Small research and quality labs pipette for hours by hand. They own good manual pipettes, calibrated and trusted, and do not want to replace them. They need a benchtop pipetting robot with an arm that works those same pipettes. It must pick one up, set its volume and confirm it on the pipette's own counter, seat a tip, draw, dispense and eject the tip.

It stands loose on a dry, shared bench, with people's hands nearby. If power fails, the arm must not sink and the pipette must not fall. A PC runs it over USB.

The maker builds laboratory instruments in small lots. Its shop cannot cut carbon fibre, and two fitters assemble each machine with hand tools.

| Need | Target or limit |
|---|---|
| Volume | 150 a year |
| Cost to make | under 4,000 euros |
| Pipettes kept ready | 5 |
| Pipette handle | 23 mm wide, 27 mm deep; 17 mm shaft below its shoulder; 18 mm plunger button, its top 134 to 148 mm above the shoulder |
| Payload | 0.15 kg |
| Reach, arm's mounting to pipette | at least 400 mm |
| Vertical travel | at least 250 mm, at 70 mm/s or more |
| Push to seat a tip | 25 N |
| Plunger | 20 N, 20 mm stroke |
| Ejector button | 25 N, 7 mm stroke |
| Tip placing | within 1 mm, for wells at 9 mm pitch |
| Vertical force on a trapped hand | at most 30 N |
| Base on the bench | at most 300 x 350 mm (arm and pipettes may overhang) |
| Height | at most 680 mm |
| Mass with pipettes | at most 12.5 kg |
| Supply | 24 V, 120 W adapter |
| Existing labware trays | dock by 6 mm magnets at 60 mm pitch, 7 mm above the bench |

**Design reasoning**

## What loads the machine

Seating a tip is the worst case: 25 N upward at the pipette. The links chosen below reach 461 mm, so the shoulder sees 25 x 0.461 = 11.5 N m. The lift also carries the arm, about 23 N, or 24 N with a pipette. Nothing clamps the base, so every push at the tool also tries to tip the machine.

## Choosing the layout

| Question | Chosen | Alternative, and why it loses |
|---|---|---|
| Covering the bench | Lift with three upright joints | A gantry spanning 400 mm needs feet outside the 350 mm base. An arm with level axes needs 25 x 0.4 = 10 N m at its shoulder just to seat a tip |
| Driving the lift | Rack and pinion | A screw of 8 mm lead needs 600 rpm for 80 mm/s, so another kind of motor |
| Holding it without power | Spring-applied brake | A 24 N counterweight adds 2.4 kg: 14.2 kg in all |
| Turning the volume knob | Fixed twister under the column's nose | In the hand it adds another servo to the hanging weight, where the thumb already works |
| Arm tubes | Phenolic laminate | The shop cannot cut carbon. Aluminium adds about 75 g, which also bears on a trapped hand |

Links of 150, 145 and 166 mm give the reach. Upright axes carry no weight in torque, so small servos suffice.

## One servo family for seven axes

All seven axes use one servo case with its own driver and encoder. Five have 212:1 gears (1 N m rated, 3 N m stall). Clamp and thumb have 353:1 (1.4 and 4.1 N m). One family keeps purchasing, wiring and spares cheap.

| Axis | Needs | Has |
|---|---|---|
| Lift | 24 N of weight + 25 N to pull a stuck tip free = 49 N upward | 1 N m / 12 mm = 83 N |
| Shoulder | about 0.17 kg m² to 2.1 rad/s | 1 N m does it in about 0.4 s |
| Elbow, wrist | less inertia | 1 N m |
| Thumb | 20 N x 61 mm = 1.2 N m | 1.4 N m |
| Clamp | set to stop at 0.7 N m | 1.4 N m |
| Twister | friction of knob and cup | 1 N m |

The pinion has 24 teeth of module 1. At 80 mm/s it turns at 64 rpm, within the servo's 77. With 16 teeth even 70 mm/s would need 84 rpm. With 36 teeth the force falls to 56 N, too close to 49.

## Keeping the arm level

A 15 mm rail carries two long blocks 64 mm apart. With the arm straight out sideways, the push acts 521 mm from the rail: 25 x 0.521 / 0.064 = 204 N a block, small for a guide rated in kilonewtons. The spine is a 60 x 30 mm aluminium box with 5 mm walls. Under the same push to the front, with the lift at its top, it gives about 0.3 mm at the pipette.

Each arm joint has two flanged bearings, their middles 48.6 mm apart. At the shoulder each takes 11.5 / 0.0486 = 237 N, and the servo between them carries torque only. The tubes are 56 mm across with 1.5 mm walls. The full ring sees at most 11,500 x 28 / 95,400 = 3.4 MPa.

## A hand that does a person's four jobs

**Grip.** A two-lobed cam spreads two levers, whose jaws close on the handle. Its final ramp is an arc of 14 mm radius set 1.75 mm off centre, so it never slopes more than about 7 degrees and should lock itself wherever the servo stops. I estimate 80 N a jaw. At a friction of 0.5 that holds 80 N along the pipette.

**Press.** A bar on two arms swings at 61 mm radius and gives at least 1.4 / 0.061 = 23 N.

**Eject.** Past the top of its stroke, the thumb's two lobes lift a cross pin and tip a small cam onto the ejector button. At full stroke 25 N there means 25 x 11.5 / 7.0 = 41 N at the pin, and 41 N x 19 mm = 0.78 N m before friction. This saves a servo.

**See.** Half an encoder step in all three joints adds up to 0.7 mm at full reach, which leaves too little of the 1 mm for gear play. So a lit camera under the hand looks toward the tip. A second one in the column reads the volume counter.

## Making 150 a year

| Pieces | Material | Process and what it asks |
|---|---|---|
| Base plate | stainless 304, 10 mm | cut and drilled; weighs three times an aluminium one and so resists tipping |
| Brackets, carriage, housings, levers | aluminium 6061-T6 | milled or turned; dowels where position matters |
| Flat brackets, jaws, panel | aluminium or stainless | cut flat, some bent |
| Thumb arms | stainless 420 | cut, bent, hardened for the lobes |
| Rack, pinion | steel C45 | rack milled, pinion hobbed |
| Arm tubes | phenolic laminate | sawn, ends milled, bonded on dowels |
| Column shells | ABS, 3 mm | moulded; 0.7 degree draft, split down the middle, front and rear |
| Arm, hand and rack covers | PA12 | printed and painted; no tools to pay off |
| Clamp wedges | acetal | milled; slide on the cam |
| Twister cup, jaw strips | NBR, silicone | moulded; cut |

Only the column shells get injection moulds. They are the largest covers, nearly 600 mm tall. Two long mouldings never shrink alike, so the middle boss alone locates one shell on the other. A slot at the top boss sets their turn, and the other three bosses have 0.8 mm of play across.

Servos, rail, bearings, brake, cameras, cable chain and stop button are bought.

## Leads that follow the arm

Five leads hang in a chain beside the spine, gripped at both ends. Three of them go on into the arm: they pass the slot's cover band in a guarded channel, leave the joints low through an arc slot, and enter the next link through a slit rubber bush. Bows inside the tubes pay out as elbow and wrist straighten.

## Assembly and service

1. Base, foot bracket, spine, rail and lift go together in the open.
2. Each joint's servo is centred on its bearings on the bench. The links are bonded on dowels that set length and roll.
3. The column's wiring follows, then the column shells, then the pipette rack.
4. The links go on one by one, each with its leads threaded through. Clip-on tongues hide the joint screws and come off by hand.

## Check against the brief

| Target | Verdict |
|---|---|
| Five pipettes, given handle | met: five slots for 23 x 27 mm |
| Payload 0.15 kg | met: the lift has 83 N for 24 N |
| Reach 400 mm | met: 461 mm |
| Travel 250 mm at 70 mm/s | met: 264 mm, all of it at 80 mm/s |
| Seat a tip with 25 N | met up to 400 mm from the shoulder, by estimate: there it takes 28.7 N to lift a foot; see Tipping |
| Plunger | force met: 23 N. Stroke met with the button 148 mm above the shoulder, 20.6 mm. At 134 mm the thumb would press only 6.6 mm, so lower buttons wear a cap that brings them to 148 mm; its hold in the twister is to be tested |
| Ejector button | stroke met, 8.7 mm; force to be tested. It needs grease: dry lobes could take all the thumb's torque |
| Volume set and confirmed | to be tested |
| Placing within 1 mm | to be tested, with camera correction |
| Trapped hand 30 N | to be tested: controller limits of 25 N each way |
| Arm and pipette held without power | arm met: 0.6 N m / 12 mm = 50 N against 24; the cam's self-locking to be tested |
| Base 300 x 350 mm | met: about 298 x 321 |
| Height 680 mm | met: 610 |
| Mass 12.5 kg | met: 11.8 |
| 24 V, 120 W | met: about 3.3 A with all servos at their rating |
| Tray magnets | met: 60 mm pitch, 7 mm up |
| Run by a PC over USB | type B socket drawn in the rear panel; the link from PC to servos is to be tested |
| Cost | not costed: parts prices and shop hours must be added up against 4,000 euros; served by one servo family, printed covers and a single pair of large mouldings |
| 150 a year | served by the same choices; whether two fitters with hand tools can build about three a week has to be timed |

The trade-offs, and what must still change:

- **Tipping.** The worst case is the arm out to the right. With the pipette 400 mm from the shoulder, the machine's 116 N of weight act about 145 mm inside the line of the left feet, and the push 587 mm from it. So 116 x 145 / 587 = 28.7 N lift a foot, by estimate. On a base of 270 x 310 mm it would take about 26 N, too close to 25. That is why the plate is 298 x 321 mm, with its feet at the edges. At full reach an upward push of about 27 N lifts a foot. A downward pull does so at about 28 N at 400 mm, and at only 22 N at full reach. So tip boxes must stand within 400 mm, and beyond that the lift pulls with at most 15 N. A pull test must still set the lift's force limit for each reach, both ways, safely below tipping.
- **Stopping.** The main switch cuts every drive, but it sits at the rear. So a latching stop button in a box of its own plugs in between the adapter and the power socket, on leads of 1.5 m, and cuts the same 24 V. Its contact must break 5 A DC. It stands at the bench's front edge, clear of the arm.
- **Low buttons.** A button 134 mm above the shoulder lacks 14 mm. Caps of printed PA12, 17 mm across and up to 14 mm tall, come in the box and are stuck on with thin double-sided tape. A skirt round the button would strike the raised ejector cam, which the button itself passes by only 0.7 mm.
- **Slot ends.** They are bare. With 300 mm of travel only 2 mm would stay free above the shoulder housing and 12 mm below. So the lift bracket stands 23 mm taller and the carriage reaches 13 mm lower than they otherwise need to, and both meet their stops sooner. That keeps 25 mm free at each end, which spares a finger (ISO 13854), and leaves 264 mm of travel.
- **Joints.** They have open gaps and suit a dry bench only.
- **Rack.** A safe hold when it is folded up is missed: friction alone holds it, so it must be emptied first. A catch must hold it up, or a knock drops it on a hand. Where the catch grips the rack, what knock it withstands and how it is let go have to be worked out.

The model that follows doesn't have that catch yet. The catch, the pull test and every verdict left open above hold up its release. The stop button and the button caps come loose in the box and aren't drawn.

design.py (build123d, millimetres) builds the pieces and their assembly, and ends with product, the parts list, where each made piece names the folder of its shop programs. Its other words: bodies: what moves as one, the first standing still; joins: how the copies of a body hold; joints: a tree, each at 0 in the pose drawn; after: joints that move first; holds_by: the pair that keeps a setting, or hand, or load; loose: taken away before the rest moves; flexible: thin and springy; stops: copies that meet at the end of a range; couples: gears, screws, belts and cables; followers: pushed along until they touch; springs: their two ends; cables: drawn only; order: each copy with the way it comes from, and how far; show: about six seconds of the product at work; yearly: how many are made in a year; spec: the ratings, loads, sizes and flows of such a product; turn: leaves its place by turning; drives: what moves each axis; tools: tool points with their payload. Part 1 of 5:

FILE: design.py
import math
from collections import namedtuple
from functools import cache

from build123d import *


UP, DOWN = (Align.CENTER, Align.CENTER, Align.MIN), (Align.CENTER, Align.CENTER, Align.MAX)
X, Y, Z = Vector(1, 0, 0), Vector(0, 1, 0), Vector(0, 0, 1)

# Screws and their holes, by metric size
PITCH = {2: 0.4, 2.5: 0.45, 3: 0.5, 4: 0.7, 5: 0.8, 6: 1}
CLEARANCE = {2: 2.2, 2.5: 2.9, 3: 3.4, 4: 4.5, 5: 5.5, 6: 6.6}
COUNTERBORE = {2: 4.2, 2.5: 5, 3: 6, 4: 8}
CAP_HEAD = {2: 3.8, 2.5: 4.5, 3: 5.5, 4: 7, 5: 8.5, 6: 10}
BUTTON_HEAD = {2.5: (4.7, 1.4), 3: (5.7, 1.65), 4: (7.6, 2.2)}
SUNK_HEAD = 2.24  # ISO 10642, times the thread
TAPPING_D, TAPPING_PILOT, TAPPING_CLEAR, TAPPING_WELL = 2.2, 1.7, 2.5, 4.8
MAGNET_D, MAGNET_H, MAGNET_SEAT = 6, 3, 6.1
LEAD_IN, GLUE_PLAY, PRESS_FIT = 0.5, 0.02, 0.02
WASHER = (3.2, 7, 0.5)  # ISO 7089 M3
# A row of holes: drilled, reamed, tapped (through), blind (tapped), or clear, countersunk or counterbored for a screw of size d
Holes = namedtuple("Holes", "kind d up at depth sink", defaults=[0])

# Axes: one lift and three upright arm joints, each given from its middle position
SHOULDER_AT, LIFT_TURN = (69, -15), -20
ARM_Z, ARM_Z_LOW, ARM_Z_HIGH = 191, 181, 445  # 25 stay free between the shoulder's housing and each end of its slot
UPPER_ARM, FOREARM, HAND_REACH = 150, 145, 166
SHOULDER_POSE, ELBOW_POSE, WRIST_POSE = 66, -103, -33
SHOULDER_SWING, ELBOW_SWING, WRIST_SWING = 100, 110, 110

# Bus servo, the same case on all seven axes; its output face lies on z = 0
SERVO_NOSE, SERVO_TAIL, SERVO_HALF, SERVO_H = 11.25, -35.25, 14.25, 34
HORN_D, HORN_TOP, HORN_PILOT, HORN_CIRCLE, HORN_ROOM = 20.5, 2, 8, 16, 21.5
PILOT_SEAT, PILOT_DEPTH = 8.1, 2.5
SERVO_FACE_XY = [(x, y) for x in (8, -32) for y in (-11, 11)]
SERVO_SIDE_X, SERVO_SIDE_Z = (-4, -28), (-11, -23)
HORN_XY = [(HORN_CIRCLE / 2 * math.cos(math.radians(a)), HORN_CIRCLE / 2 * math.sin(math.radians(a))) for a in (45, 135, 225, 315)]
SERVO_HOLES = [
    Holes("tapped", 2.5, Z, [(x, y, 0) for x, y in SERVO_FACE_XY], 5),
    Holes("tapped", 2.5, -Z, [(x, y, -SERVO_H) for x, y in SERVO_FACE_XY], 5),
    *(Holes("tapped", 2.5, Y * side, [(x, side * SERVO_HALF, z) for x in SERVO_SIDE_X for z in SERVO_SIDE_Z], 5) for side in (1, -1)),
    Holes("tapped", 3, -Z, [(0, 0, -SERVO_H)], 6),
]
HORN_HOLES = Holes("tapped", 2, Z, [(x, y, HORN_TOP) for x, y in HORN_XY], 4.7)
SOCKET_X, SOCKET_W, SOCKET_H = (-22, -10), 5, 7

# Base. The docking edges are a and b of DOCK; the lift's pieces are drawn in LIFT, x toward the shoulder and y to the rear
FOOT_H, BASE_T = 2, 10
BASE_TOP = FOOT_H + BASE_T
BASE_ARC, BASE_ARC_CENTRES, BASE_REAR_R, BASE_NOTCH = 237, [(-85, -45), (91, -45)], 95, 128
DOCK = Location((-4, -161, 0), (0, 0, 40))
LIFT = Location((*SHOULDER_AT, 0), (0, 0, LIFT_TURN))
FEET = [(44, -103), (-46, -94), (139, -25), (-130, -84), (116, 55), (-110, 55), (79, 108), (-73, 108), (3, 149)]  # the first two flank the tray
TRAY, TRAY_WALL, TRAY_FLOOR, FRONT_PLATE_T, FRONT_BEVEL = (10, 60, 10, 64), 2, -7, 2, 0.8
TRAY_TAB, TRAY_TAB_H, TRAY_FRONT, TRAY_FRONT_H = (3, 68, 64, 69), 18, (9, 68, 3, 8), 14
FRONT_PLATE = [(2, 2), (235, 2), (235, 48), (112, 48), (70, 90), (2, 90)]
DOCK_MAGNETS = [(-Y, [(20, 0), (80, 0), (140, 0)]), (-X, [(0, 40), (0, 100)]), (-Y, [(-22, BASE_NOTCH)])]

# Spine, foot bracket and twister bracket
SPINE_X, SPINE_Y, SPINE_WALL, SPINE_H = (-111, -51), (25, 55), 5, 570
SPINE_TOP = BASE_TOP + SPINE_H
BAND_X, BAND_T, BAND_Y, BAND_Z = -37.5, 0.8, (-15.5, 14), (84, 590)  # 8 from the shell at each edge, which no finger enters
BRACKET_H, BRACKET_Y = 87, (-12, SPINE_Y[0])
BRACKET_SCREWS, BRACKET_DOWELS = [(-100, 12.5), (-50, 12.5)], [(-85, 12.5), (-65, 12.5)]
SPINE_SCREWS = [(x, z) for x in (-97, -63) for z in (28, 72)]
SENSOR_AT, SENSOR_L, SENSOR_W, SENSOR_T, SENSOR_SCREW_X = (22.3, 492), 16, 8, 7.5, 11  # the upper rail block passes 1.3 before its face, from 7 under the upper stop
HEAD_T, TWISTER_AT = 5, (0, -66)
HEAD_SCREWS = [(x, y) for x in (SPINE_X[0] + 3, SPINE_X[1] - 3) for y in (SPINE_Y[0] + 3, SPINE_Y[1] - 3)]
BAND_SCREW_Y, BAND_SCREW_Z, BAND_CLAMP_T = (-8, 6.5), (90, SPINE_TOP + HEAD_T / 2), 1.5
SHELL_TIE_Y, SHELL_TIE_Z, TIE_SLEEVE = 48, (165, 416), (3.2, 4.5, 3)
TIE_SEAT = SPINE_X[1] + TIE_SLEEVE[2]
BOARD_AT, BOARD_SIZE, BOARD_T, BOARD_SCREWS, STANDOFF_H = (-84, 175), (56, 130), 1.6, (38, 120), 6
SOCKETS = {"24 V": (-9, -51), "USB": (8, -36), "home sensor": (20, -22), "hand camera": (14, 24), "column camera": (-12, 24),
           "shoulder bus": (14, 38), "twister bus": (-12, 38), "elbow bus": (14, 51), "hand bus": (-12, 51), "brake": (0, 60)}
CLIP_D, LEAD_CLIP_D, CLIP_T, CLIP_REACH, BUS_D, LEAD_D = 7, 5, 1.2, 11, 2.7, 2.5
SPINE_CLIPS, HEAD_CLIP = [(-82, 380), (-61, 420), (-76, 560)], (-76, -8)
# The leads follow the lift in a cable chain that hangs beside the spine
CHAIN_X, CHAIN_INSIDE, CHAIN_WALL, CHAIN_R, CHAIN_L, CHAIN_FIXED_Z, CHAIN_MOVING_Z = -119.5, (10, 7), 1.5, 18, 220, 350, 21
CHAIN_END_L, CHAIN_END_FLOOR, CHAIN_SCREWS, CHAIN_BRACKET_T, CHAIN_PLATE_X, CHAIN_BRACKET_Y = 15, 3, (3.5, 11.5), 1.5, -102, -2
CHAIN_HALF, CHAIN_BACK = CHAIN_INSIDE[0] / 2 + CHAIN_WALL, CHAIN_INSIDE[1] / 2 + CHAIN_END_FLOOR
CHAIN_Y = SPINE_Y[1] - CHAIN_BACK - CHAIN_R
CHAIN_TURN_Z = (CHAIN_FIXED_Z + ARM_Z + CHAIN_MOVING_Z + math.pi * CHAIN_R - CHAIN_L) / 2

# Lift: miniature rail 15 with two long blocks; module 1 rack and pinion
RAIL_X, RAIL_Z, RAIL_L, RAIL_W, RAIL_H, RAIL_PITCH, RAIL_SINK = -60, 315, 430, 15, 10, 40, 4.5
RAIL_HOLES = [RAIL_PITCH * k for k in range(-5, 6)]
BLOCK_Z, BLOCK_TOP, BLOCK_W, BLOCK_L, BLOCK_STEEL, BLOCK_SCREWS = (-32, 32), 16, 32, 58.8, 43.4, 25
MODULE, PINION_TEETH, BACKLASH, PINION_HUB, PINION_FACE, PINION_Z = 1, 24, 0.15, 4, 9, 74.5
PINION_R = MODULE * PINION_TEETH / 2
GEAR_RACK_X, GEAR_RACK_W, GEAR_RACK_TEETH = -89, 10, 108
GEAR_RACK_Z = ARM_Z + PINION_Z - 13.5 * math.pi * MODULE
GEAR_RACK_SCREWS = (20, 120, 220, 320)
CARRIAGE_X, CARRIAGE_Y, CARRIAGE_Z = (-78, -43.5), (1, SPINE_Y[0] - BLOCK_TOP), (-76, 63)
PAD_SCREWS, PAD_DOWELS, PAD_SEAT = [(x, z) for x in (-67, -51) for z in (-27, 27)], [(-67, -12), (-67, 12)], 5.5
LIFT_BRACKET_T, LIFT_BRACKET_Z, LIFT_BRACKET_SCREWS, CARRIER_DOWELS = 3, (21, 134), [(5, 32), (5, 51)], [(5, 26), (5, 57)]

# The pinion's shaft runs in a ball bearing 686 and ends in a spring-applied brake; heights from the servo's face
CARRIER_PLATE, CARRIER_FOOT_X, CARRIER_FOOT_Y, CARRIER_CLIP = (17.5, 23.5), (14, 53.5), (-10, 6), (46, 10)
PINION_BEARING, PINION_BEARING_LIP = (6, 13, 5), 11
PINION_BEARING_SEAT = PINION_BEARING[1] - 0.01  # N7
SHAFT_D, SHAFT_FLAT, SHAFT_END = PINION_BEARING[0] - GLUE_PLAY, 2.5, 33
BRAKE_D, BRAKE_L, BRAKE_CIRCLE, BRAKE_BORE, BRAKE_DISC, BRAKE_DISC_D, BRAKE_HUB, BRAKE_HUB_D = 48, 14, 42, 11.5, (2, 4), 35, (1, 9), 10
BRAKE_XY = [(BRAKE_CIRCLE / 2 * math.cos(math.radians(a)), BRAKE_CIRCLE / 2 * math.sin(math.radians(a))) for a in (60, 180, 300)]

# Arm joints: the servo lies in a housing between two flanged bearings 6704
BEARING_BORE, BEARING_D, BEARING_W, BEARING_FLANGE, BEARING_LIP = 20, 27, 4, 28.8, 0.8
NOSE_R, NOSE_TOP, WINDOW_Z = 16, 25.5, (-22, SERVO_H / 2 + 0.3)
BEARING_TOP, BEARING_SEAT, JOURNAL_D, IDLER_PLAY = NOSE_TOP + BEARING_LIP, BEARING_D - PRESS_FIT, BEARING_BORE - GLUE_PLAY, 0.2  # only the outer rings are pressed
TUBE_D, TUBE_WALL, SPIGOT_D, SPIGOT_L, SPIGOT_BORE = 56, 1.5, 52.8, 20, 46
HOUSING_END, HOUSING_STEP, HOUSING_FACE, HOUSING_BLANK, HOUSING_NECK_R, HOUSING_BORE_END, WINDOW_END, WINDOW_R = -62, -15.6, -19, 62, 3.2, -37, -42.5, 5.2
SOCKET_NOTCH, NOTCH_R = (SOCKET_X[0] - 1.5, (-SERVO_H / 2 - 1, SOCKET_H - SERVO_H / 2 + 1)), 3.2  # the plug goes in through the housing's side wall
HORN_HUB_CIRCLE = 14
HORN_HUB_XY = [(HORN_HUB_CIRCLE / 2 * x, HORN_HUB_CIRCLE / 2 * y) for x, y in ((1, 0), (0, 1), (-1, 0), (0, -1))]
# The shoulder's housing: a back on the carriage, a cross wall behind the slot band, and a web past each of the band's edges
SHOULDER_X, SHOULDER_Y, SHOULDER_Z, SHOULDER_NECK_R = (-76, -24.5), (-17.5, 20), (-32, 35), 7
BACK_Y, BACK_RAMP_X, FLANK_L, CROSS_WALL_X, BAND_WAY, BAND_PLAY = -10, -59, 24, (-43, -39), 5.2, 1.3
CHANNEL_Z, CHANNEL_FLOOR, CHANNEL_MOUTH = (WINDOW_Z[0], -10.5), -18.2, -35.3
GUARD_X, GUARD_Z, GUARD_T, GUARD_SCREWS = (-23.5, -7.5), (-24, 8), 0.8, [(-20, -5), (-20, 4)]
FLANGE_SCREWS = [(y, 31) for y in (-12, 0, 12)]
FORK_Z, FORK_R, FORK_WAIST, FORK_HALF, FORK_PAD, FORK_FLAT, FORK_SHOULDER = (27, 30), 15, 11, 14, (33, 40.8), 24, 22
FORK_SCREWS = [(37, -7.5), (37, 7.5)]
COLLAR_BORE, COLLAR_FLAT_END, CABLE_WAY, CABLE_WAY_Z, CABLE_Z, CABLE_BUSH = 34, 41.5, 9, -18.2, -19.6, (6, 9.4, 7.5)
SHOULDER_COLLAR, JOINT_COLLAR, COLLAR_SCOOP = (33.5, 41), (27, 45), (17, 25)
POD_R, SHOULDER_POD_R, POD_HALF, POD_WALL, POD_LIP, POD_LIP_R, POD_FLANGE_T = 41, 37, 28, 2, 26.7, 17.7, 2
POD_SLOT_Z, POD_SLOT_SWING, SHOULDER_SLOT_SWING, POD_POST_ANGLES, POD_POST_IN, POD_SEAT = (-22, -16.8), 121, 116, (-55, 55), 5.8, 3
TUBE_NOTCH, TUBE_VEE, TUBE_SHORT, TUBE_KEY_D = 18.5, 43, 15.5, 3
SMALL_DOWEL, CLOCK_PIN_IN, CLOCK_PIN_X, CLOCK_SLOT = (2.5, 6), 5, -24, 2.55  # under each spigot a dowel stands in a slot of the tube
TONGUE_WALL, TONGUE_GAP, TONGUE_TOP, TONGUE_EDGE, TONGUE_EAR = 1.3, 0.2, 32.5, 1.8, (32, 17.5, 21.5)
TONGUE_BARB, BARB_X, BARB_LEAD, TONGUE_HOLLOW_X, TONGUE_ROOF = 0.7, (18.5, 22), 30, (6, 32), 1.2
SHORT_TUBE_END, CAMERA_LEAD_X, CAMERA_LEAD_WAY = 94, 69.5, (12, 8)

# Hand, x from the wrist's axis
CHASSIS_FLANGE, CHASSIS_WEB, DECK_Z, DECK_END = 98, 91, (-12, -6), 150
CHASSIS_SCREWS, CHASSIS_CABLE_WAY, PLUG_WAY = [(y, z) for y in (-8, 8) for z in (4, 18)], (17.5, 2), (15, 6.5)
HOOD_SCREWS, HOOD_FOOT_T = [(140, -4), (140, 4)], 3
CLAMP_X, CAM_R, CAM_DWELL, CAM_Z = 114.25, 11, 8, (6.3, 14.3)
RAMP_R, RAMP_CENTRE, RAMP_CORNERS, CLAMP_SHUT, CLAMP_SWING = 14, (0.4, -1.7), (5, 3), 77, 105
LEVER_AT, LEVER_T, LEVER_Z, LEVER_SWING, PIVOT_D = (143, 20.5), 9.8, -17, 7.8, 5
LEVER_PLAN = [(-41.5, -2), (-8, -2), (-4, -4.5), (4.5, -4.5), (4.5, 1.5), (22, 1.5), (22, 5.5), (-19.5, 5.5), (-24.5, 3), (-41.5, 3)]
WEDGE_X, WEDGE_ANGLE, WEDGE_SCREW_X, WEDGE_DOWEL_X = (LEVER_PLAN[0][0], -22), 6, -38, -25  # the cam's track lies between screw and dowel
LEVER_PIN, JAW_SCREWS = (-19, 1.5), (12, 18.5)
JAW_X, JAW_Z, JAW_T, STRIP_W, STRIP_T = (7.5, 35), (-17, 36), 2.5, 10, 6
CLAMP_SPRING_Z, SPRING_D, SPRING_WIRE, PIN_D, RIDGE_D, LEVER_PIN_L, CROSS_PIN_D, CROSS_PIN_L = -25.5, 5, 0.5, 3, 3.1, 16, 4, 52
LEVER_PIN_Z = LEVER_Z + LEVER_T / 2 - LEVER_PIN_L
THUMB_BRACKET_T, THUMB_BRACKET_HALF, THUMB_BRACKET_Z = 3, 12, (-1, 74)
THUMB_X, THUMB_Z = CHASSIS_FLANGE + THUMB_BRACKET_T + SERVO_HALF, 41
THUMB_POSE, THUMB_RANGE, THUMB_R, THUMB_BAR_D = 101, (21, 106), 61, 7
THUMB_ARM_T, THUMB_BEND_R, THUMB_ARM_W, THUMB_CRANK, THUMB_ROOT_Y, THUMB_TIP_Y = 1.5, 2.5, 8, (38, 53), 23.5, 18
LOBE_LAG, LOBE_DROP, LOBE_L, LOBE_W, BUSH_JOURNAL, BUSH_D, BUSH_BORE = 94, 5, 22.5, 6, 6, 10, 3.2
EJECTOR_AT, EJECTOR_TAIL, EJECTOR_NOSE, EJECTOR_W, EJECTOR_BUSH = (142.5, 38), 9, 12.8, 10, (PIN_D + 0.03, 6, 4)
EJECTOR_RADII, EJECTOR_SPRING_Y = (3.5, 4.5, 2), -19.3
CLEVIS_X, CLEVIS_HALF, CLEVIS_T = (131, 149), 8, 3
CLEVIS_CHEEK_X, CHEEK_TOP = (138.5, 146.5), 42.5
HAND_WALL, POCKET_X, POCKET_R, POCKET_WALL, EJECTOR_WINDOW, WINDOW_HALF = 2.2, 165, 13, 2, (28.5, 53), 9.5
ARCH_R, ARCH_Z = 16, (44, 54)  # the arch over the ejector's window clears the twister by 1.4
HOOD_HALF, HOOD_X, HOOD_Z, HOOD_TOP_X, PRONG_END, JAW_OPENING = 22.2, 143, (20, 50), 112, 180, (149, 23.2, -35.5)
HOOD_SIDE_SCREWS, HAND_SCREWS = [(147, 45), (159, 24)], [(80, 84), (43, -41), (105, -38), (70, 35)]
SMILE = [(106, -21), (116, -24.5), (128, -24)]
# Behind an upright crease the hand's side falls away; the crease's half width and height
CREASE_X, CREASE_FALL, CREASE = 96, 13, [(30.5, 20), (31.9, 30), (33.3, 40), (33.5, 50), (32.1, 70), (29, 90), (26.5, 107)]
# The hand's left half: height, then points from the front seam round to the rear seam
HAND_ROWS = [
    (-50, [(92, 0), (92, 4), (90, 8), (86, 11), (80, 13), (72, 14), (64, 13), (57, 10), (52, 5), (52, 0)]),
    (-47, [(118, 0), (118, 8), (116, 14), (109, 18), (97, 20), (82, 21), (64, 20), (48, 16), (41, 8), (41, 0)]),
    (-40, [(166, 0), (166, 13), (164, 24), (150, 29), (124, 28), (98, 25), (68, 22), (44, 18), (35, 9), (35, 0)]),
    (-32, [(175, 0), (175, 16), (175, 30), (163, 36), (130, 37), (100, 32), (70, 22), (46, 16), (37, 8), (37, 0)]),
    (-20, [(176, 0), (176, 17), (176, 32), (164, 39), (131, 39), (101, 35), (76, 21), (60, 13), (54, 6), (54, 0)]),
    (-3, [(176, 0), (176, 17), (176, 32), (163, 38), (131, 38), (101, 35), (82, 23), (70, 14), (65, 6), (65, 0)]),
    (14, [(175, 0), (175, 16), (174, 29), (161, 34), (131, 35), (101, 32), (82, 23), (70, 15), (65, 7), (65, 0)]),
    (24, [(169, 0), (169, 14), (167, 26), (157, 32), (131, 33), (101, 32), (80, 27), (66, 19), (62, 8), (62, 0)]),
    (34, [(161, 0), (161, 13), (158, 25), (150, 32), (129, 34), (101, 34), (78, 31), (64, 22), (60, 9), (60, 0)]),
    (52, [(157, 0), (156, 13), (153, 25), (145, 32), (125, 35), (101, 35), (79, 32), (66, 23), (62, 9), (62, 0)]),
    (72, [(149, 0), (148, 12), (142, 24), (134, 31), (119, 33), (101, 33), (83, 30), (72, 22), (68, 9), (68, 0)]),
    (90, [(133, 0), (132, 11), (128, 23), (122, 29), (112, 30), (101, 30), (89, 28), (81, 20), (77, 8), (77, 0)]),
    (103, [(115, 0), (115, 10), (114, 20), (111, 26), (105, 28), (100, 28), (93, 26), (88, 19), (86, 8), (86, 0)]),
    (106, [(104, 0), (104, 7), (104, 14), (103, 18), (100, 20), (98, 20), (95, 18), (93, 14), (92, 7), (92, 0)]),
]

# Cameras: the light ring's face lies on z = 0 and looks along +z
RING_D, RING_BORE, RING_H, RING_FACE, RING_WALL = 40, 21.4, 8, 2, 1.5
LED_BOARD_D, HOLDER_T, CAMERA_Z, CAMERA_SIZE, LENS_D, CAMERA_ROOM = 36.6, 2, -15, 20, 8, 31
CAMERA_SCREWS, LED_PADS = [(-8, -8), (8, 8)], [(-1.8, -13.2), (1.8, -13.2)]
COLUMN_CAMERA_AT, COLUMN_CAMERA_TURN, BEZEL_X, BEZEL_HALF, BEZEL_TAB = (-20.5, -33, 441), 32, (-48, 13), 23.5, (-43, -32, 401)
HAND_CAMERA_AT, HAND_CAMERA_TILT, HAND_CAMERA_BOSS = (66, 0, -57), 15, 44

# Twister
HUB_L, HUB_COLLAR, HUB_D, HUB_BORE, HUB_FLOOR, CUP_RIM, CUP_PLUG, CUP_PLUG_D, CUP_CONE = 49, (33, 20), (32, 28), 22, 6, 5, 10, 22.8, (24, 12, 11)

# Column, right half: outlines from the front seam to the flank
SOLE = [(0, -57), (14, -56.5), (26, -55.5), (36, -54), (45, -52), (53, -49), (60, -43), (62, -25)]
SHIN = [(0, -53), (14, -52.5), (26, -51.5), (36, -50), (45, -48.5), (53, -46), (60, -41), (62, -24)]
KNEE = [(0, -45), (14, -44.5), (26, -44), (36, -43), (45, -42), (53, -40), (59, -36), (61, -21)]
WAIST = [(0, -39), (14, -38.5), (26, -38), (36, -37.5), (45, -37), (52, -36), (58, -33), (60, -19)]
SCOOP_END = [(0, -39), (14, -38.5), (26, -37.5), (33, -31), (40, -29.5), (50, -28.5), (57, -27), (59, -15)]
SCOOP = [(0, -39), (10, -38.8), (18, -38.4), (22, -30), (29, -28.2), (48, -27.5), (57, -26), (59, -14)]
CHIN = [(0, -46), (12, -45.5), (22, -44.5), (32, -43), (41, -41), (49, -38), (57, -33), (60, -18)]
JAW = [(0, -70), (10, -69), (18, -66), (26, -59), (36, -52), (47, -45), (55, -35), (60, -17)]
LIP = [(0, -96), (9, -95), (16, -90), (22, -76), (32, -62), (46, -51), (55, -35), (60, -16)]
NOSE = [(0, -112), (9, -111), (16, -105), (20, -83), (31, -66), (46, -53), (55, -35), (60, -16)]
BROW = [(0, -102), (7, -101), (13, -96), (17, -80), (29, -65), (43, -50), (53, -32), (60, -14)]
CROWN = [(0, -56), (5, -55.5), (10, -53), (16, -48), (26, -41), (39, -32), (52, -20), (60, -7)]
BACK = [(1, 0), (0.98, 0.3), (0.9, 0.62), (0.7, 0.88), (0.35, 0.98), (0, 1)]  # shares of the half width and of the depth behind the flank
FLANK_Y, OUTLINE_HALF = 8, 61
# Height, outline, half width, rear, fall toward the flank
COLUMN_ROWS = [
    (12.5, SOLE, 63, 107, -0.012), (30, SOLE, 63, 107, 0), (62, SHIN, 63, 107, 0), (98, KNEE, 62.5, 107, 0), (108, KNEE, 62, 107, 0),
    (112, WAIST, 62, 107, 0), (119, WAIST, 62, 107, 0), (123, SCOOP_END, 62, 107, 0), (134, SCOOP, 61.5, 107, 0), (160, SCOOP, 61, 107, 0),
    (220, SCOOP, 60, 106, 0), (320, SCOOP, 58.5, 104, 0), (410, SCOOP, 57.5, 98, 0), (466, SCOOP, 56.5, 92, 0), (490, SCOOP, 56.5, 89, 0),
    (501, SCOOP_END, 56, 88, 0), (507, WAIST, 56, 87, 0), (514, WAIST, 56, 86, 0), (523, CHIN, 56, 85, 0), (536, JAW, 56, 84, 0),
    (551, LIP, 55.5, 83, 0), (568, NOSE, 55, 82, 0), (586, NOSE, 54.5, 81, 0.02), (600, NOSE, 54, 79, 0.04), (609, BROW, 50, 73, 0.04),
    (610.5, CROWN, 36, 56, 0.04),
]
SHELL_WALL, DRAFT = 3, 0.7
FLAT_X, SLOT_FRONT_X, SLOT_Y, SLOT_Z, TWISTER_HOLE = 46, 41, (-45, 17.5), (124, 505), 34
SHELL_SCREWS = [(-41, 536), (34, 597), (-33, 305), (-35, 99), (93, 260)]  # the last, at the rear
BOSS_CORES = (35, 43, 11.5, 48, 27)
BOSS_PILOT, BOSS_D, RECESS_D, INSERT_D, PLUG_D = 1.5, 9.5, 7.5, 5, (13.5, 10)
# The middle boss places one shell on the other, and a slot in the highest sets their turn; all but the middle one have play for unlike shrinkage
DATUM_BOSS, SLOTTED_BOSS, PILOT_PLAY, SHRINK_PLAY = SHELL_SCREWS[2], SHELL_SCREWS[1], 0.2, 0.8
PANEL_Y, PANEL_HALF, PANEL_H, PANEL_T, PANEL_FOOT = 104, 19.5, 80, 1.5, 22
PANEL_SCREWS, POWER_Z, USB_Z, SWITCH_Z, USB_SCREWS = [(-14.5, 87), (14.5, 87)], 22, 43, 64, (-14, 14)

# Pipette rack: an arc from its root on the column; angle, width and height of its sections
RACK_ROOT, RACK_Y, RACK_Z, RACK_R, RACK_WALL = -74, -1, 174, 212, 4
RACK_ROWS = [(0, 65, 39), (8, 61, 38), (22, 53, 37), (38, 47, 36), (54, 43, 36), (68, 41, 36), (74.5, 41, 37), (78.5, 38, 35), (81.3, 24, 22), (81.8, 6, 6)]
SLOT_ANGLES = [8.6 + 15.2 * k for k in range(5)]
PIPETTE_R, SLOT_W, SLOT_NECK, SLOT_LEDGE, SEAT_FRONT, MARKER_D, MARKER_LEAD = 206, 25, 18, -4, -12, 11, 6.6
SEAT_WALL, SLOT_FLARE, SLOT_FLARE_Z = 1, 3, (17, 25)
HINGE_SKEW = 14  # the root's joint face and the hinge's axis, seen from above
STUB_END = RACK_ROOT - 5.5  # a flat for the sprue, behind the hinge
HINGE_X, HINGE_Z, KNUCKLE_R, LUG_HALF, CHEEK_HALF = -4.6, 15, 4.5, 4, 11.5
ROOT_T, HINGE_HALF, HINGE_BLOCK_Z, LEAF_END = 6, 20, (-12, 7), -16
HINGE_PIN_D, HINGE_PIN_L, HINGE_PIN_HEAD, HINGE_THREAD, SHIM_T, DISCS = 4, 14, (6, 3), (3, 4), 0.5, 4
DISC_D, DISC_BORE, DISC_T, DISC_FREE, DISC_FITTED = 8, 4.2, 0.4, 0.6, 0.45  # DIN 2093 A 8
ROOT_SCREWS, LEAF_SCREWS, ROOT_SPACER = [(-13, -2), (13, -2)], [(-11.2, -14), (-11.2, 14)], (4.3, 10, SHELL_WALL)
# The rack's hinge stands on a bracket from the spine, through two spacers in the shell's wall
RACK_BRACKET_Z, RACK_BRACKET_X, RACK_BRACKET_NOSE, RACK_BRACKET_SCREW, RACK_BRACKET_DOWELS = (162, 178), (SPINE_X[0], -80), (22, 19), -93.5, (-103, -84)
PIPETTE_BODY, PIPETTE_H, PIPETTE_HOOK, PLUNGER_TOPS = (27, 23, 10), 116, 33, (148, 134, 134, 134, 148)

# Where the links and their servos lie
CARRIAGE = LIFT * Pos(0, 0, ARM_Z)
UPPER = CARRIAGE * Rot(0, 0, SHOULDER_POSE)
ELBOW = UPPER * Pos(UPPER_ARM, 0, 0)
FORE = ELBOW * Rot(0, 0, ELBOW_POSE)
WRIST = FORE * Pos(FOREARM, 0, 0)
HAND = WRIST * Rot(0, 0, WRIST_POSE)
INNER, OUTER = [CARRIAGE, ELBOW, WRIST], [UPPER, FORE, HAND]
FLIP, ON_BASE = Rot(180, 0, 0), LIFT * Pos(0, 0, BASE_TOP)
JOINT_SERVO = Pos(0, 0, SERVO_H / 2)
FLANK = Pos(SHOULDER_X[1], SHOULDER_Y[0]) * Rot(0, 0, -LIFT_TURN)  # the shoulder housing's front, which runs along the column's wall
LIFT_SERVO = Plane((CARRIAGE_X[0], 0, PINION_Z), -Z, -X).location
TWISTER_SERVO = Plane((*TWISTER_AT, SPINE_TOP - SERVO_H), -Y, -Z).location
CLAMP_SERVO = Plane((CLAMP_X, 0, DECK_Z[1]), -X, -Z).location
THUMB_SERVO = Plane((THUMB_X, SERVO_H / 2, THUMB_Z), -Z, Y).location
THUMB = Pos(THUMB_X, 0, THUMB_Z) * Rot(0, -THUMB_POSE, 0)
THUMB_HORN = Plane((0, SERVO_H / 2, 0), X, Y).location
LEVERS = [Pos(*LEVER_AT, LEVER_Z), Pos(LEVER_AT[0], -LEVER_AT[1], LEVER_Z) * FLIP]
JAWS = [Pos(LEVER_AT[0], y, LEVER_Z) for y in (LEVER_AT[1], JAW_T - 2 * LEVER_PLAN[5][1] - LEVER_AT[1])]
JAW_STRIPS = [JAWS[0], JAWS[1] * Pos(0, JAW_T + STRIP_T, 0)]
COLUMN_CAMERA = Pos(*COLUMN_CAMERA_AT) * Rot(0, 0, COLUMN_CAMERA_TURN) * Rot(90, 0, 0)
HAND_CAMERA = Pos(*HAND_CAMERA_AT) * Rot(0, 180 - HAND_CAMERA_TILT, 0) * Rot(0, 0, 90)
CAMERAS = [COLUMN_CAMERA, HAND * HAND_CAMERA]
RACK, SKEW = Pos(RACK_ROOT, RACK_Y, RACK_Z), Rot(0, 0, HINGE_SKEW)
ROOT = RACK * SKEW
SLOTS = [Pos(0, -RACK_R) * Rot(0, 0, 90 + angle) * Pos(PIPETTE_R, 0, SLOT_LEDGE) for angle in SLOT_ANGLES]
RAIL = Plane((RAIL_X, SPINE_Y[0], 0), Z, -Y).location
BOARD = LIFT * Plane((BOARD_AT[0], SPINE_Y[1] + STANDOFF_H, BOARD_AT[1]), -X, Y).location
PANEL = Pos(0, PANEL_Y, BASE_TOP)


def sin(degrees):
    return math.sin(math.radians(degrees))


def cos(degrees):
    return math.cos(math.radians(degrees))


def tan(degrees):
    return math.tan(math.radians(degrees))


def point(frame, *xyz):
    return (frame * Pos(*xyz)).position


def way(frame, direction):
    return point(frame, *direction) - frame.position


def ejector_angle(thumb):
    """How far the ejector's nose is down when the thumb's lobes lift its cross pin."""
    edge = thumb - LOBE_LAG
    above = (EJECTOR_AT[1] - THUMB_Z) * cos(edge) - (EJECTOR_AT[0] - THUMB_X) * sin(edge) + LOBE_DROP
    return math.degrees(math.asin((CROSS_PIN_D / 2 - above) / EJECTOR_TAIL)) - edge


PLUG_Y = round(point(LIFT, TIE_SEAT + 2.5, SHELL_TIE_Y, 0).Y, 1)
EJECTOR_POSE = ejector_angle(THUMB_POSE)
EJECTOR = Pos(EJECTOR_AT[0], 0, EJECTOR_AT[1]) * Rot(0, EJECTOR_POSE, 0)
CLEVIS_Z = DECK_Z[1] + SERVO_H
EJECTOR_SWING = math.degrees(math.asin((EJECTOR_AT[1] - EJECTOR_RADII[0] - CLEVIS_Z - CLEVIS_T) / EJECTOR_TAIL))
SPRING_ANCHOR = point(CLAMP_SERVO, SERVO_SIDE_X[1], -SERVO_HALF, SERVO_SIDE_Z[0])
EJECTOR_SPRING = [Vector(SPRING_ANCHOR.X, EJECTOR_SPRING_Y, SPRING_ANCHOR.Z), point(EJECTOR, -EJECTOR_TAIL, EJECTOR_SPRING_Y, 0)]
CLAMP_SPRING = [Vector(LEVER_AT[0] + LEVER_PIN[0], side * (LEVER_AT[1] + LEVER_PIN[1]), CLAMP_SPRING_Z) for side in (-1, 1)]

# Holes of the machined pieces, each in its piece's coordinates
BASE_HOLES = {
    "bracket": Holes("countersunk", 6, -Z, [point(LIFT, x, y, 0) for x, y in BRACKET_SCREWS], BASE_T),
    "dowels": Holes("reamed", 5 + GLUE_PLAY, Z, [point(LIFT, x, y, BASE_T) for x, y in BRACKET_DOWELS], BASE_T),
    "panel": Holes("tapped", 4, Z, [(x, y, BASE_T) for x, y in PANEL_SCREWS], BASE_T),
    **{f"magnets {k}": Holes("drilled", MAGNET_SEAT, way(DOCK, out), [point(DOCK, a, b, BASE_T / 2) for a, b in row], MAGNET_H) for k, (out, row) in enumerate(DOCK_MAGNETS)},
}
BRACKET_HOLES = {
    "base": Holes("blind", 6, -Z, [(x, y, 0) for x, y in BRACKET_SCREWS], 13),
    "dowels": Holes("reamed", 5, -Z, [(x, y, 0) for x, y in BRACKET_DOWELS], 10),
    "spine": Holes("blind", 5, Y, [(x, BRACKET_Y[1], z) for x, z in SPINE_SCREWS], 13),
    "band": Holes("blind", 2.5, X, [(BAND_X, y, BAND_SCREW_Z[0] - BASE_TOP) for y in BAND_SCREW_Y], 7),
}
GEAR_RACK_HOLES = Holes("blind", 4, Y, [(0, SPINE_Y[0] - PINION_R, z) for z in GEAR_RACK_SCREWS], 8)
RACK_SCREWS_IN_SPINE = [(GEAR_RACK_X, GEAR_RACK_Z + z - BASE_TOP) for z in GEAR_RACK_SCREWS]
BOARD_XY = [(a * BOARD_SCREWS[0] / 2, b * BOARD_SCREWS[1] / 2) for a in (-1, 1) for b in (-1, 1)]
RACK_BRACKET_MIDDLE = sum(RACK_BRACKET_Z) / 2
RACK_BRACKET_HOLES = {
    "spine": Holes("blind", 6, Y, [(RACK_BRACKET_SCREW, SPINE_Y[0], RACK_BRACKET_MIDDLE)], 13),
    "dowels": Holes("reamed", 4 + GLUE_PLAY, Y, [(x, SPINE_Y[0], RACK_BRACKET_MIDDLE) for x in RACK_BRACKET_DOWELS], 7),
    "hinge": Holes("blind", 4, way(LIFT.inverse() * ROOT, -X), [point(LIFT.inverse() * ROOT, SHELL_WALL, y, z) for y, z in ROOT_SCREWS], 13),
}
SPINE_HOLES = {
    "foot": Holes("clear", 5, -Y, [(x, SPINE_Y[0], z) for x, z in SPINE_SCREWS], SPINE_WALL),
    "rail": Holes("tapped", 3, -Y, [(RAIL_X, SPINE_Y[0], RAIL_Z + z - BASE_TOP) for z in RAIL_HOLES], SPINE_WALL),
    "rack": Holes("clear", 4, -Y, [(x, SPINE_Y[0], z) for x, z in RACK_SCREWS_IN_SPINE], SPINE_WALL),
    "bracket": Holes("clear", 6, -Y, [(RACK_BRACKET_SCREW, SPINE_Y[0], RACK_BRACKET_MIDDLE - BASE_TOP)], SPINE_WALL),
    "dowels": Holes("reamed", 4, -Y, [(x, SPINE_Y[0], RACK_BRACKET_MIDDLE - BASE_TOP) for x in RACK_BRACKET_DOWELS], SPINE_WALL),
    "access": Holes("drilled", 11, Y, [(x, SPINE_Y[1], z) for x, z in [*SPINE_SCREWS, *RACK_SCREWS_IN_SPINE, (RACK_BRACKET_SCREW, RACK_BRACKET_MIDDLE - BASE_TOP)]], SPINE_WALL),
    "board": Holes("tapped", 3, Y, [(BOARD_AT[0] + x, SPINE_Y[1], BOARD_AT[1] + z - BASE_TOP) for x, z in BOARD_XY], SPINE_WALL),
    "clips": Holes("tapped", 4, Y, [(x, SPINE_Y[1], z - BASE_TOP) for x, z in SPINE_CLIPS], SPINE_WALL),
    "chain": Holes("tapped", 3, Y, [(CHAIN_PLATE_X, SPINE_Y[1], CHAIN_FIXED_Z + z - BASE_TOP) for z in CHAIN_SCREWS], SPINE_WALL),
    "shell": Holes("tapped", 3, X, [(SPINE_X[1], SHELL_TIE_Y, z - BASE_TOP) for z in SHELL_TIE_Z], SPINE_WALL),
    "sensor": Holes("tapped", 3, X, [(SPINE_X[1], SENSOR_AT[0] + SENSOR_SCREW_X, SENSOR_AT[1] - BASE_TOP)], SPINE_WALL),
    "head": Holes("blind", 3, Z, [(x, y, SPINE_H) for x, y in HEAD_SCREWS], 8),
}
TIE_HOLES = Holes("drilled", TIE_SLEEVE[1] + 0.1, way(LIFT, X), [point(LIFT, TIE_SEAT, SHELL_TIE_Y, z) for z in SHELL_TIE_Z], TIE_SLEEVE[2])
TWISTER_IN_LIFT = LIFT.inverse() * Pos(0, 0, -SPINE_TOP) * TWISTER_SERVO
HEAD_HOLES = {
    "spine": Holes("countersunk", 3, Z, [(x, y, HEAD_T) for x, y in HEAD_SCREWS], HEAD_T),
    "servo": Holes("countersunk", 2.5, Z, [point(TWISTER_IN_LIFT, x, y, -SERVO_H - HEAD_T) for x, y in SERVO_FACE_XY], HEAD_T),
    "band": Holes("blind", 2.5, X, [(BAND_X, y, HEAD_T / 2) for y in BAND_SCREW_Y], 7),
    "clip": Holes("tapped", 4, Z, [(*HEAD_CLIP, HEAD_T)], HEAD_T),
}
CARRIAGE_HOLES = {
    "blocks": Holes("counterbored", 3, -Y, [(RAIL_X + a * BLOCK_SCREWS / 2, CARRIAGE_Y[0], z + b * BLOCK_SCREWS / 2) for z in BLOCK_Z for a in (-1, 1) for b in (-1, 1)], 8, 3.5),
    "pad": Holes("tapped", 4, -Y, [(x, CARRIAGE_Y[0], z) for x, z in PAD_SCREWS], CARRIAGE_Y[1] - CARRIAGE_Y[0]),
    "dowels": Holes("reamed", 4 + GLUE_PLAY, -Y, [(x, CARRIAGE_Y[0], z) for x, z in PAD_DOWELS], CARRIAGE_Y[1] - CARRIAGE_Y[0]),
    "bracket": Holes("blind", 3, -X, [(CARRIAGE_X[0], y, z) for y, z in LIFT_BRACKET_SCREWS], 7),
    "carrier": Holes("reamed", PIN_D + GLUE_PLAY, -X, [(CARRIAGE_X[0], y, z) for y, z in CARRIER_DOWELS], 6),
}
LIFT_BRACKET_HOLES = Holes("clear", 2.5, Z, [(x, y, LIFT_BRACKET_T) for x, y in SERVO_FACE_XY], LIFT_BRACKET_T)
CARRIER_HOLES = {
    "carriage": Holes("counterbored", 3, Z, [(PINION_Z - z, -y, CARRIER_PLATE[1]) for y, z in LIFT_BRACKET_SCREWS], CARRIER_PLATE[1] - LIFT_BRACKET_T, 4.5),
    "dowels": Holes("reamed", PIN_D, -Z, [(PINION_Z - z, -y, LIFT_BRACKET_T) for y, z in CARRIER_DOWELS], 8),
    "brake": Holes("tapped", 3, Z, [(x, y, CARRIER_PLATE[1]) for x, y in BRAKE_XY], CARRIER_PLATE[1] - CARRIER_PLATE[0]),
    "clip": Holes("blind", 4, Y, [(CARRIER_CLIP[0], CARRIER_FOOT_Y[1], CARRIER_CLIP[1])], 7),
    "chain": Holes("blind", 3, Z, [(PINION_Z - CHAIN_MOVING_Z - z, -CHAIN_BRACKET_Y, CARRIER_PLATE[1]) for z in CHAIN_SCREWS], 5.5),
}
CARRIER_FACE, CHAIN_SEAT = CARRIAGE_X[0] - CARRIER_PLATE[1], CHAIN_Y - CHAIN_R - CHAIN_BACK
CHAIN_BRACKET_HOLES = [Holes("clear", 3, -X, [(CARRIER_FACE - CHAIN_BRACKET_T, CHAIN_BRACKET_Y, z) for z in CHAIN_SCREWS], CHAIN_BRACKET_T),
                       Holes("clear", 3, -Y, [(CHAIN_X, CHAIN_SEAT - CHAIN_BRACKET_T, z) for z in CHAIN_SCREWS], CHAIN_BRACKET_T)]
PINION_HOLES = Holes("clear", 2, Z, [(x, y, PINION_HUB + PINION_FACE) for x, y in HORN_XY], PINION_HUB + PINION_FACE)
HUB_HOLES = Holes("clear", 2, Z, [(x, y, HUB_FLOOR) for x, y in HORN_XY], HUB_FLOOR)
JOINT_SERVO_XZ = [(SERVO_SIDE_X[1], z + SERVO_H / 2) for z in SERVO_SIDE_Z]
FLANK_END, SERVO_SEAT = point(FLANK, -FLANK_L, 0, 0), 2.25
SHOULDER_FRONT, SHOULDER_RAMP = math.floor(FLANK_END.Y), [(BACK_RAMP_X, BACK_Y, 6.5), (FLANK_END.X, FLANK_END.Y, 1)]
BAND_WAY_X = CROSS_WALL_X[1] + BAND_WAY / 2
SHOULDER_HOLES = {
    "pad": Holes("counterbored", 4, -Y, [(x, SHOULDER_FRONT, z) for x, z in PAD_SCREWS], CARRIAGE_Y[0] - SHOULDER_FRONT, CARRIAGE_Y[0] - SHOULDER_FRONT - PAD_SEAT),
    "dowels": Holes("reamed", 4, Y, [(x, CARRIAGE_Y[0], z) for x, z in PAD_DOWELS], CARRIAGE_Y[0] - BACK_Y),
    "servo": Holes("counterbored", 2.5, -Y, [(x, SHOULDER_FRONT, z) for x, z in JOINT_SERVO_XZ], -SERVO_HALF - SHOULDER_FRONT, -SERVO_HALF - SHOULDER_FRONT - SERVO_SEAT),
    "pod": Holes("blind", 2.5, X, [(SHOULDER_X[1], y, z) for y, z in FLANGE_SCREWS], 7),
    "guard": Holes("blind", 2.5, way(FLANK, -Y), [point(FLANK, x, 0, z) for x, z in GUARD_SCREWS], 6.5),
}
BAND_EDGE_HOLES = [Holes("drilled", BAND_WAY, Z * side, [(BAND_WAY_X, BAND_Y[0] - BAND_PLAY + BAND_WAY / 2, z)], side * z) for side, z in zip((-1, 1), SHOULDER_Z)]
HOUSING_HOLES = Holes("counterbored", 2.5, -Y, [(x, -SPIGOT_D / 2, z) for x, z in JOINT_SERVO_XZ], SPIGOT_D / 2 - SERVO_HALF, 8.15)
JOURNAL_END = SERVO_H / 2 + HORN_TOP

FORK_HOLES = {
    "collar": Holes("countersunk", 3, Z, [(x, y, FORK_Z[1]) for x, y in FORK_SCREWS], FORK_Z[1] - FORK_FLAT),
    "hub": Holes("countersunk", 2.5, Z, [(x, y, FORK_Z[1]) for x, y in HORN_HUB_XY], FORK_Z[1] - FORK_Z[0]),
}
HORN_HUB_HOLES = {
    "horn": Holes("countersunk", 2, Z, [(x, y, FORK_Z[0]) for x, y in HORN_XY], FORK_Z[0] - JOURNAL_END),
    "arm": Holes("tapped", 2.5, Z, [(x, y, FORK_Z[0]) for x, y in HORN_HUB_XY], FORK_Z[0] - JOURNAL_END),
}
COLLAR_HOLES = [Holes("tapped", 3, Z * side, [(x, y, side * FORK_FLAT) for x, y in FORK_SCREWS], 11) for side in (1, -1)]
DECK_T = DECK_Z[1] - DECK_Z[0]
CHASSIS_HOLES = {
    "servo": Holes("countersunk", 2.5, -Z, [(CLAMP_X - x, y, DECK_Z[0]) for x, y in SERVO_FACE_XY], DECK_T),
    "levers": Holes("tapped", 4, -Z, [(LEVER_AT[0], side * LEVER_AT[1], DECK_Z[0]) for side in (1, -1)], DECK_T),
    "bracket": Holes("tapped", 3, X, [(CHASSIS_FLANGE, y, z) for y, z in CHASSIS_SCREWS], CHASSIS_FLANGE - CHASSIS_WEB),
    "hood": Holes("tapped", 2.5, -Z, [(x, y, DECK_Z[0]) for x, y in HOOD_SCREWS], DECK_T),
}
HOOD_HOLES = Holes("clear", 2.5, -Z, [(x, y, DECK_Z[0] - HOOD_FOOT_T) for x, y in HOOD_SCREWS], HOOD_FOOT_T)
CAM_HOLES = Holes("clear", 2, Z, [(x, y, CAM_Z[1]) for x, y in HORN_XY], CAM_Z[1] - HORN_TOP)
LEVER_HOLES = {
    "pivot": Holes("reamed", PIVOT_D + 0.04, Z, [(0, 0, LEVER_T / 2)], LEVER_T),
    "pin": Holes("reamed", PIN_D, Z, [(*LEVER_PIN, LEVER_T / 2)], LEVER_T),
    "wedge": Holes("countersunk", 2.5, Y, [(WEDGE_SCREW_X, LEVER_PLAN[-1][1], 0)], LEVER_PLAN[-1][1] - LEVER_PLAN[0][1]),
    "dowel": Holes("reamed", SMALL_DOWEL[0] + GLUE_PLAY, -Y, [(WEDGE_DOWEL_X, LEVER_PLAN[0][1], 0)], LEVER_PLAN[-1][1] - LEVER_PLAN[0][1] + 0.5),
    "jaw": Holes("tapped", 2.5, Y, [(x, LEVER_PLAN[6][1], 0) for x in JAW_SCREWS], 4),
}
JAW_Y, WEDGE_Y = LEVER_PLAN[5][1], LEVER_PLAN[0][1]
WEDGE_HOLES = {
    "screw": Holes("blind", 2.5, Y, [(WEDGE_SCREW_X, WEDGE_Y, 0)], 5.6),
    "dowel": Holes("drilled", SMALL_DOWEL[0], Y, [(WEDGE_DOWEL_X, WEDGE_Y, 0)], 3),
}
JAW_HOLES = Holes("clear", 2.5, -Y, [(x, JAW_Y - JAW_T, 0) for x in JAW_SCREWS], JAW_T)
THUMB_BRACKET_HOLES = {
    "chassis": Holes("clear", 3, X, [(THUMB_BRACKET_T, y, z) for y, z in CHASSIS_SCREWS], THUMB_BRACKET_T),
    "servo": Holes("clear", 2.5, -X, [(0, SERVO_H / 2 + z, THUMB_Z - x) for x in SERVO_SIDE_X for z in SERVO_SIDE_Z], THUMB_BRACKET_T),
}
THUMB_HUB_T = THUMB_ROOT_Y - SERVO_H / 2 - HORN_TOP
THUMB_HUB_HOLES = Holes("clear", 2, Z, [(x, y, THUMB_HUB_T) for x, y in HORN_XY], THUMB_HUB_T)
THUMB_BAR_HOLES = [Holes("blind", 3, Z * side, [(0, 0, side * THUMB_TIP_Y)], 8) for side in (1, -1)]
EJECTOR_HOLES = {
    "pivot": Holes("reamed", EJECTOR_BUSH[1] - PRESS_FIT, Y, [(0, EJECTOR_W / 2, 0)], EJECTOR_W),
    "pin": Holes("reamed", CROSS_PIN_D + GLUE_PLAY, Y, [(-EJECTOR_TAIL, EJECTOR_W / 2, 0)], EJECTOR_W),
}
CLEVIS_HOLES = {
    "servo": Holes("clear", 2.5, Z, [(CLAMP_X - x, y, CLEVIS_Z + CLEVIS_T) for x, y in SERVO_FACE_XY[2:]], CLEVIS_T),
    "pivot": Holes("reamed", PIN_D + GLUE_PLAY, Y, [(EJECTOR_AT[0], CLEVIS_HALF, EJECTOR_AT[1])], 2 * CLEVIS_HALF),
}
ROOT_HOLES = {
    "column": Holes("countersunk", 4, -X, [(-ROOT_T, y, z) for y, z in ROOT_SCREWS], ROOT_T),
    "pivot": Holes("reamed", HINGE_PIN_D + 0.04, Y, [(HINGE_X, LUG_HALF, HINGE_Z)], 2 * LUG_HALF),
}
STACK_TOP = LUG_HALF + 2 * SHIM_T + DISCS * DISC_FITTED
CHEEK_GAP = (-LUG_HALF - SHIM_T, LUG_HALF + 2 * SHIM_T + DISCS * DISC_FREE + 0.2)  # it takes the discs unloaded
HINGE_PILOT = STACK_TOP - HINGE_PIN_L - 0.5
LEAF_HOLES = {
    "rack": Holes("blind", 3, -Z, [(x, y, HINGE_BLOCK_Z[0]) for x, y in LEAF_SCREWS], 8),
    "head": Holes("drilled", HINGE_PIN_HEAD[0] + 0.1, Y, [(HINGE_X, CHEEK_HALF, HINGE_Z)], CHEEK_HALF - CHEEK_GAP[1]),
    "pilot": Holes("drilled", HINGE_PIN_D + 0.1, Y, [(HINGE_X, CHEEK_GAP[0], HINGE_Z)], CHEEK_GAP[0] - HINGE_PILOT),
    "thread": Holes("tapped", HINGE_THREAD[0], -Y, [(HINGE_X, -CHEEK_HALF, HINGE_Z)], CHEEK_HALF + HINGE_PILOT),
}
PANEL_HOLES = {
    "base": Holes("clear", 4, Z, [(x, y - PANEL_Y, PANEL_T) for x, y in PANEL_SCREWS], PANEL_T),
    "usb": Holes("clear", 3, Y, [(x, 0, USB_Z) for x in USB_SCREWS], PANEL_T),
}


# ---- Features that many pieces share

def seats(row, inward=0.0):
    """Where the screws, pins or magnets of a row of holes sit, z pointing out of the hole."""
    return [Plane(Vector(at) - row.up * (row.sink + inward), z_dir=row.up).location for at in row.at]


def bore(*rows):
    """Cuts rows of holes into the piece that is being built."""
    for row in rows:
        d = CLEARANCE[row.d] if row.kind in ("clear", "countersunk", "counterbored") else row.d
        with Locations(*seats(row, -row.sink)):
            Cylinder(d / 2, row.depth, align=DOWN, mode=Mode.SUBTRACT)
            if row.kind == "blind":
                Cylinder((d - PITCH[d]) / 2, row.depth + 2 * PITCH[d], align=DOWN, mode=Mode.SUBTRACT)
            if row.kind == "counterbored":
                Cylinder(COUNTERBORE[row.d] / 2, row.sink, align=DOWN, mode=Mode.SUBTRACT)
            if row.kind == "countersunk":
                Cone(0, SUNK_HEAD * row.d / 2, SUNK_HEAD * row.d / 2, align=DOWN, mode=Mode.SUBTRACT)


def block(xs, ys, zs):
    return Solid.make_box(abs(xs[1] - xs[0]), abs(ys[1] - ys[0]), abs(zs[1] - zs[0]), Plane((min(xs), min(ys), min(zs))))


def rod(start, along, length, d, taper=0.0):
    """A cylinder, or a cone that widens by the taper's angle."""
    plane = Plane(start, z_dir=along)
    return Solid.make_cone(d / 2, d / 2 + length * tan(taper), length, plane) if taper else Solid.make_cylinder(d / 2, length, plane)


def outline(corners, radius=0.0):
    """A flat face through corners (x, y) or (x, y, radius of that corner)."""
    area = sum(a[0] * b[1] - a[1] * b[0] for a, b in zip(corners, [*corners[1:], corners[0]]))
    with BuildSketch() as face:
        Polygon(*[c[:2] for c in corners][:: 1 if area > 0 else -1], align=None)
        for corner in corners:
            if r := corner[2] if len(corner) > 2 else radius:
                fillet(face.vertices().sort_by_distance((*corner[:2], 0))[0], r)
    return face.sketch.face()


def oblong(xs, ys, radius=0.0):
    return outline([(xs[0], ys[0]), (xs[1], ys[0]), (xs[1], ys[1]), (xs[0], ys[1])], radius)


def prism(face, axis, span):
    """A face drawn in (y, z), (x, z) or (x, y), run along the axis from one end of the span to the other."""
    plane = Plane.YZ if axis == X else Plane.XZ if axis == Y else Plane.XY
    return Solid.extrude(Pos(axis * span[0]) * (plane * face.face()), axis * (span[1] - span[0]))


def turned(corners, axis=Axis.Z):
    """A body of revolution from corners (radius, place along the axis)."""
    plane = Plane((0, 0, 0), Y, -Z) if axis == Axis.X else Plane.XZ
    return Solid.revolve(plane * outline(corners), 360, axis)


def eased(points, steps):
    """Points on the smooth curve that runs from the first point to the last, drawn toward the others."""
    p = [points[0] * 2 - points[1], *points, points[-1] * 2 - points[-2]]
    weights = lambda t: ((1 - t) ** 3 / 6, (3 * t**3 - 6 * t * t + 4) / 6, (-3 * t**3 + 3 * t * t + 3 * t + 1) / 6, t**3 / 6)
    return [sum((q * w for q, w in zip(p[k : k + 4], weights(i / steps))), Vector()) for k in range(len(points) - 1) for i in range(steps)] + [points[-1]]


def net(rows):
    return [list(row) for row in zip(*(eased(list(line), 4) for line in zip(*(eased(row, 3) for row in rows))))]


def inset(grid, wall):
    """The same net, a wall's thickness further in."""
    step = lambda line, k: line[min(k + 1, len(line) - 1)] - line[max(k - 1, 0)]
    lines = list(zip(*grid))
    return [[p - step(row, i).cross(step(lines[i], k)).normalized() * wall for i, p in enumerate(row)] for k, row in enumerate(grid)]


def lofted(grid):
    """Half a sculpted body: one smooth face through the net, closed at its seam and at both ends."""
    face = Face.make_surface_from_array_of_points(grid, tol=0.03, min_deg=3, max_deg=3)
    edge = lambda p: min(face.edges(), key=lambda e: e.distance_to(p))
    middle_row, middle = grid[len(grid) // 2], len(grid[0]) // 2
    ends = [edge(grid[0][middle]), edge(grid[-1][middle])]
    chords = [Edge.make_line(e @ 0, e @ 1) for e in ends]
    seam = Face(Wire([edge(middle_row[0]), chords[0], edge(middle_row[-1]), chords[1]]))
    return Solid(Shell([face, seam, *(Face(Wire(pair)) for pair in zip(ends, chords))]))


# ---- Standard and bought parts

@cache
def make_screw(head, d, length):
    """ISO 4762 "cap", ISO 7380 "button", ISO 10642 "sunk" or a pan-head "tapping" screw."""
    tip = [(0, -length), (0.38 * d, -length), (d / 2, 0.12 * d - length)]
    if head == "cap":
        top, rim = d, [(d / 2, 0), (CAP_HEAD[d] / 2, 0), (CAP_HEAD[d] / 2, 0.9 * d), (CAP_HEAD[d] / 2 - 0.1 * d, d)]
    elif head == "button":
        wide, top = BUTTON_HEAD[d]
        rim = [(d / 2, 0), (wide / 2, 0), (wide / 2, 0.2 * top), (0.42 * wide, 0.65 * top), (0.27 * wide, top)]
    elif head == "sunk":
        top, rim = 0, [(d / 2, (1 - SUNK_HEAD) * d / 2), (SUNK_HEAD * d / 2, 0)]
    else:
        top, tip = 0.83 * d, [(0, -length), (0.1 * d, -length), (d / 2, 0.8 * d - length)]
        rim = [(d / 2, 0), (0.95 * d, 0), (0.95 * d, 0.48 * d), (0.64 * d, top)]
    with BuildPart() as screw:
        add(turned([*tip, *rim, (0, top)]))
        with BuildSketch(Plane.XY.offset(top)):
            RegularPolygon((0.38 if head == "cap" else 0.3) * d, 6, major_radius=False)
        extrude(amount=-0.4 * d, mode=Mode.SUBTRACT)
    return screw.part


def make_pin(d, length):
    with BuildPart() as pin:
        Cylinder(d / 2, length, align=UP)
        chamfer(pin.edges().filter_by(GeomType.CIRCLE), d / 10)
    return pin.part


def make_necked_pin(d, length, neck_at):
    """A pin whose neck keeps a spring's loop."""
    with BuildPart() as pin:
        add(make_pin(d, length))
        with Locations((0, 0, neck_at)):
            add(make_sleeve(d - 1, d + 1, 2 * SPRING_WIRE, (Align.CENTER,) * 3), mode=Mode.SUBTRACT)
    return pin.part


def make_lever_pin():
    low, high, r = LEVER_PIN_L - LEVER_T + 0.5, LEVER_PIN_L - 0.5, PIN_D / 2
    with BuildPart() as pin:
        add(make_necked_pin(PIN_D, LEVER_PIN_L, CLAMP_SPRING_Z - LEVER_PIN_Z))
        add(turned([(0, low), (r, low), (RIDGE_D / 2, low + 1), (RIDGE_D / 2, high - 1), (r, high), (0, high)]))
    return pin.part


def make_cable_bush():
    """Slit along one side: it goes round the threaded leads, and grips them when it is pushed into the collar."""
    with BuildPart() as bush:
        add(make_sleeve(*CABLE_BUSH))
        Box(CABLE_BUSH[1], 0.3, CABLE_BUSH[2], align=(Align.MIN, Align.CENTER, Align.MIN), mode=Mode.SUBTRACT)
    return bush.part


def make_sleeve(bore_d, d, length, align=UP):
    """Washers, spacers, bushes, heat-set inserts and the room that a coil spring takes."""
    with BuildPart() as sleeve:
        Cylinder(d / 2, length, align=align)
        Cylinder(bore_d / 2, length, align=align, mode=Mode.SUBTRACT)
    return sleeve.part


def make_disc_spring():
    """Drawn unloaded, about its middle plane; its inner edge points along +z."""
    low, high = -DISC_FREE / 2, DISC_FREE / 2
    with BuildPart() as disc:
        add(turned([(r, z, 0.12 * DISC_T) for r, z in ((DISC_D / 2, low), (DISC_D / 2, low + DISC_T), (DISC_BORE / 2, high), (DISC_BORE / 2, high - DISC_T))]))
    return disc.part
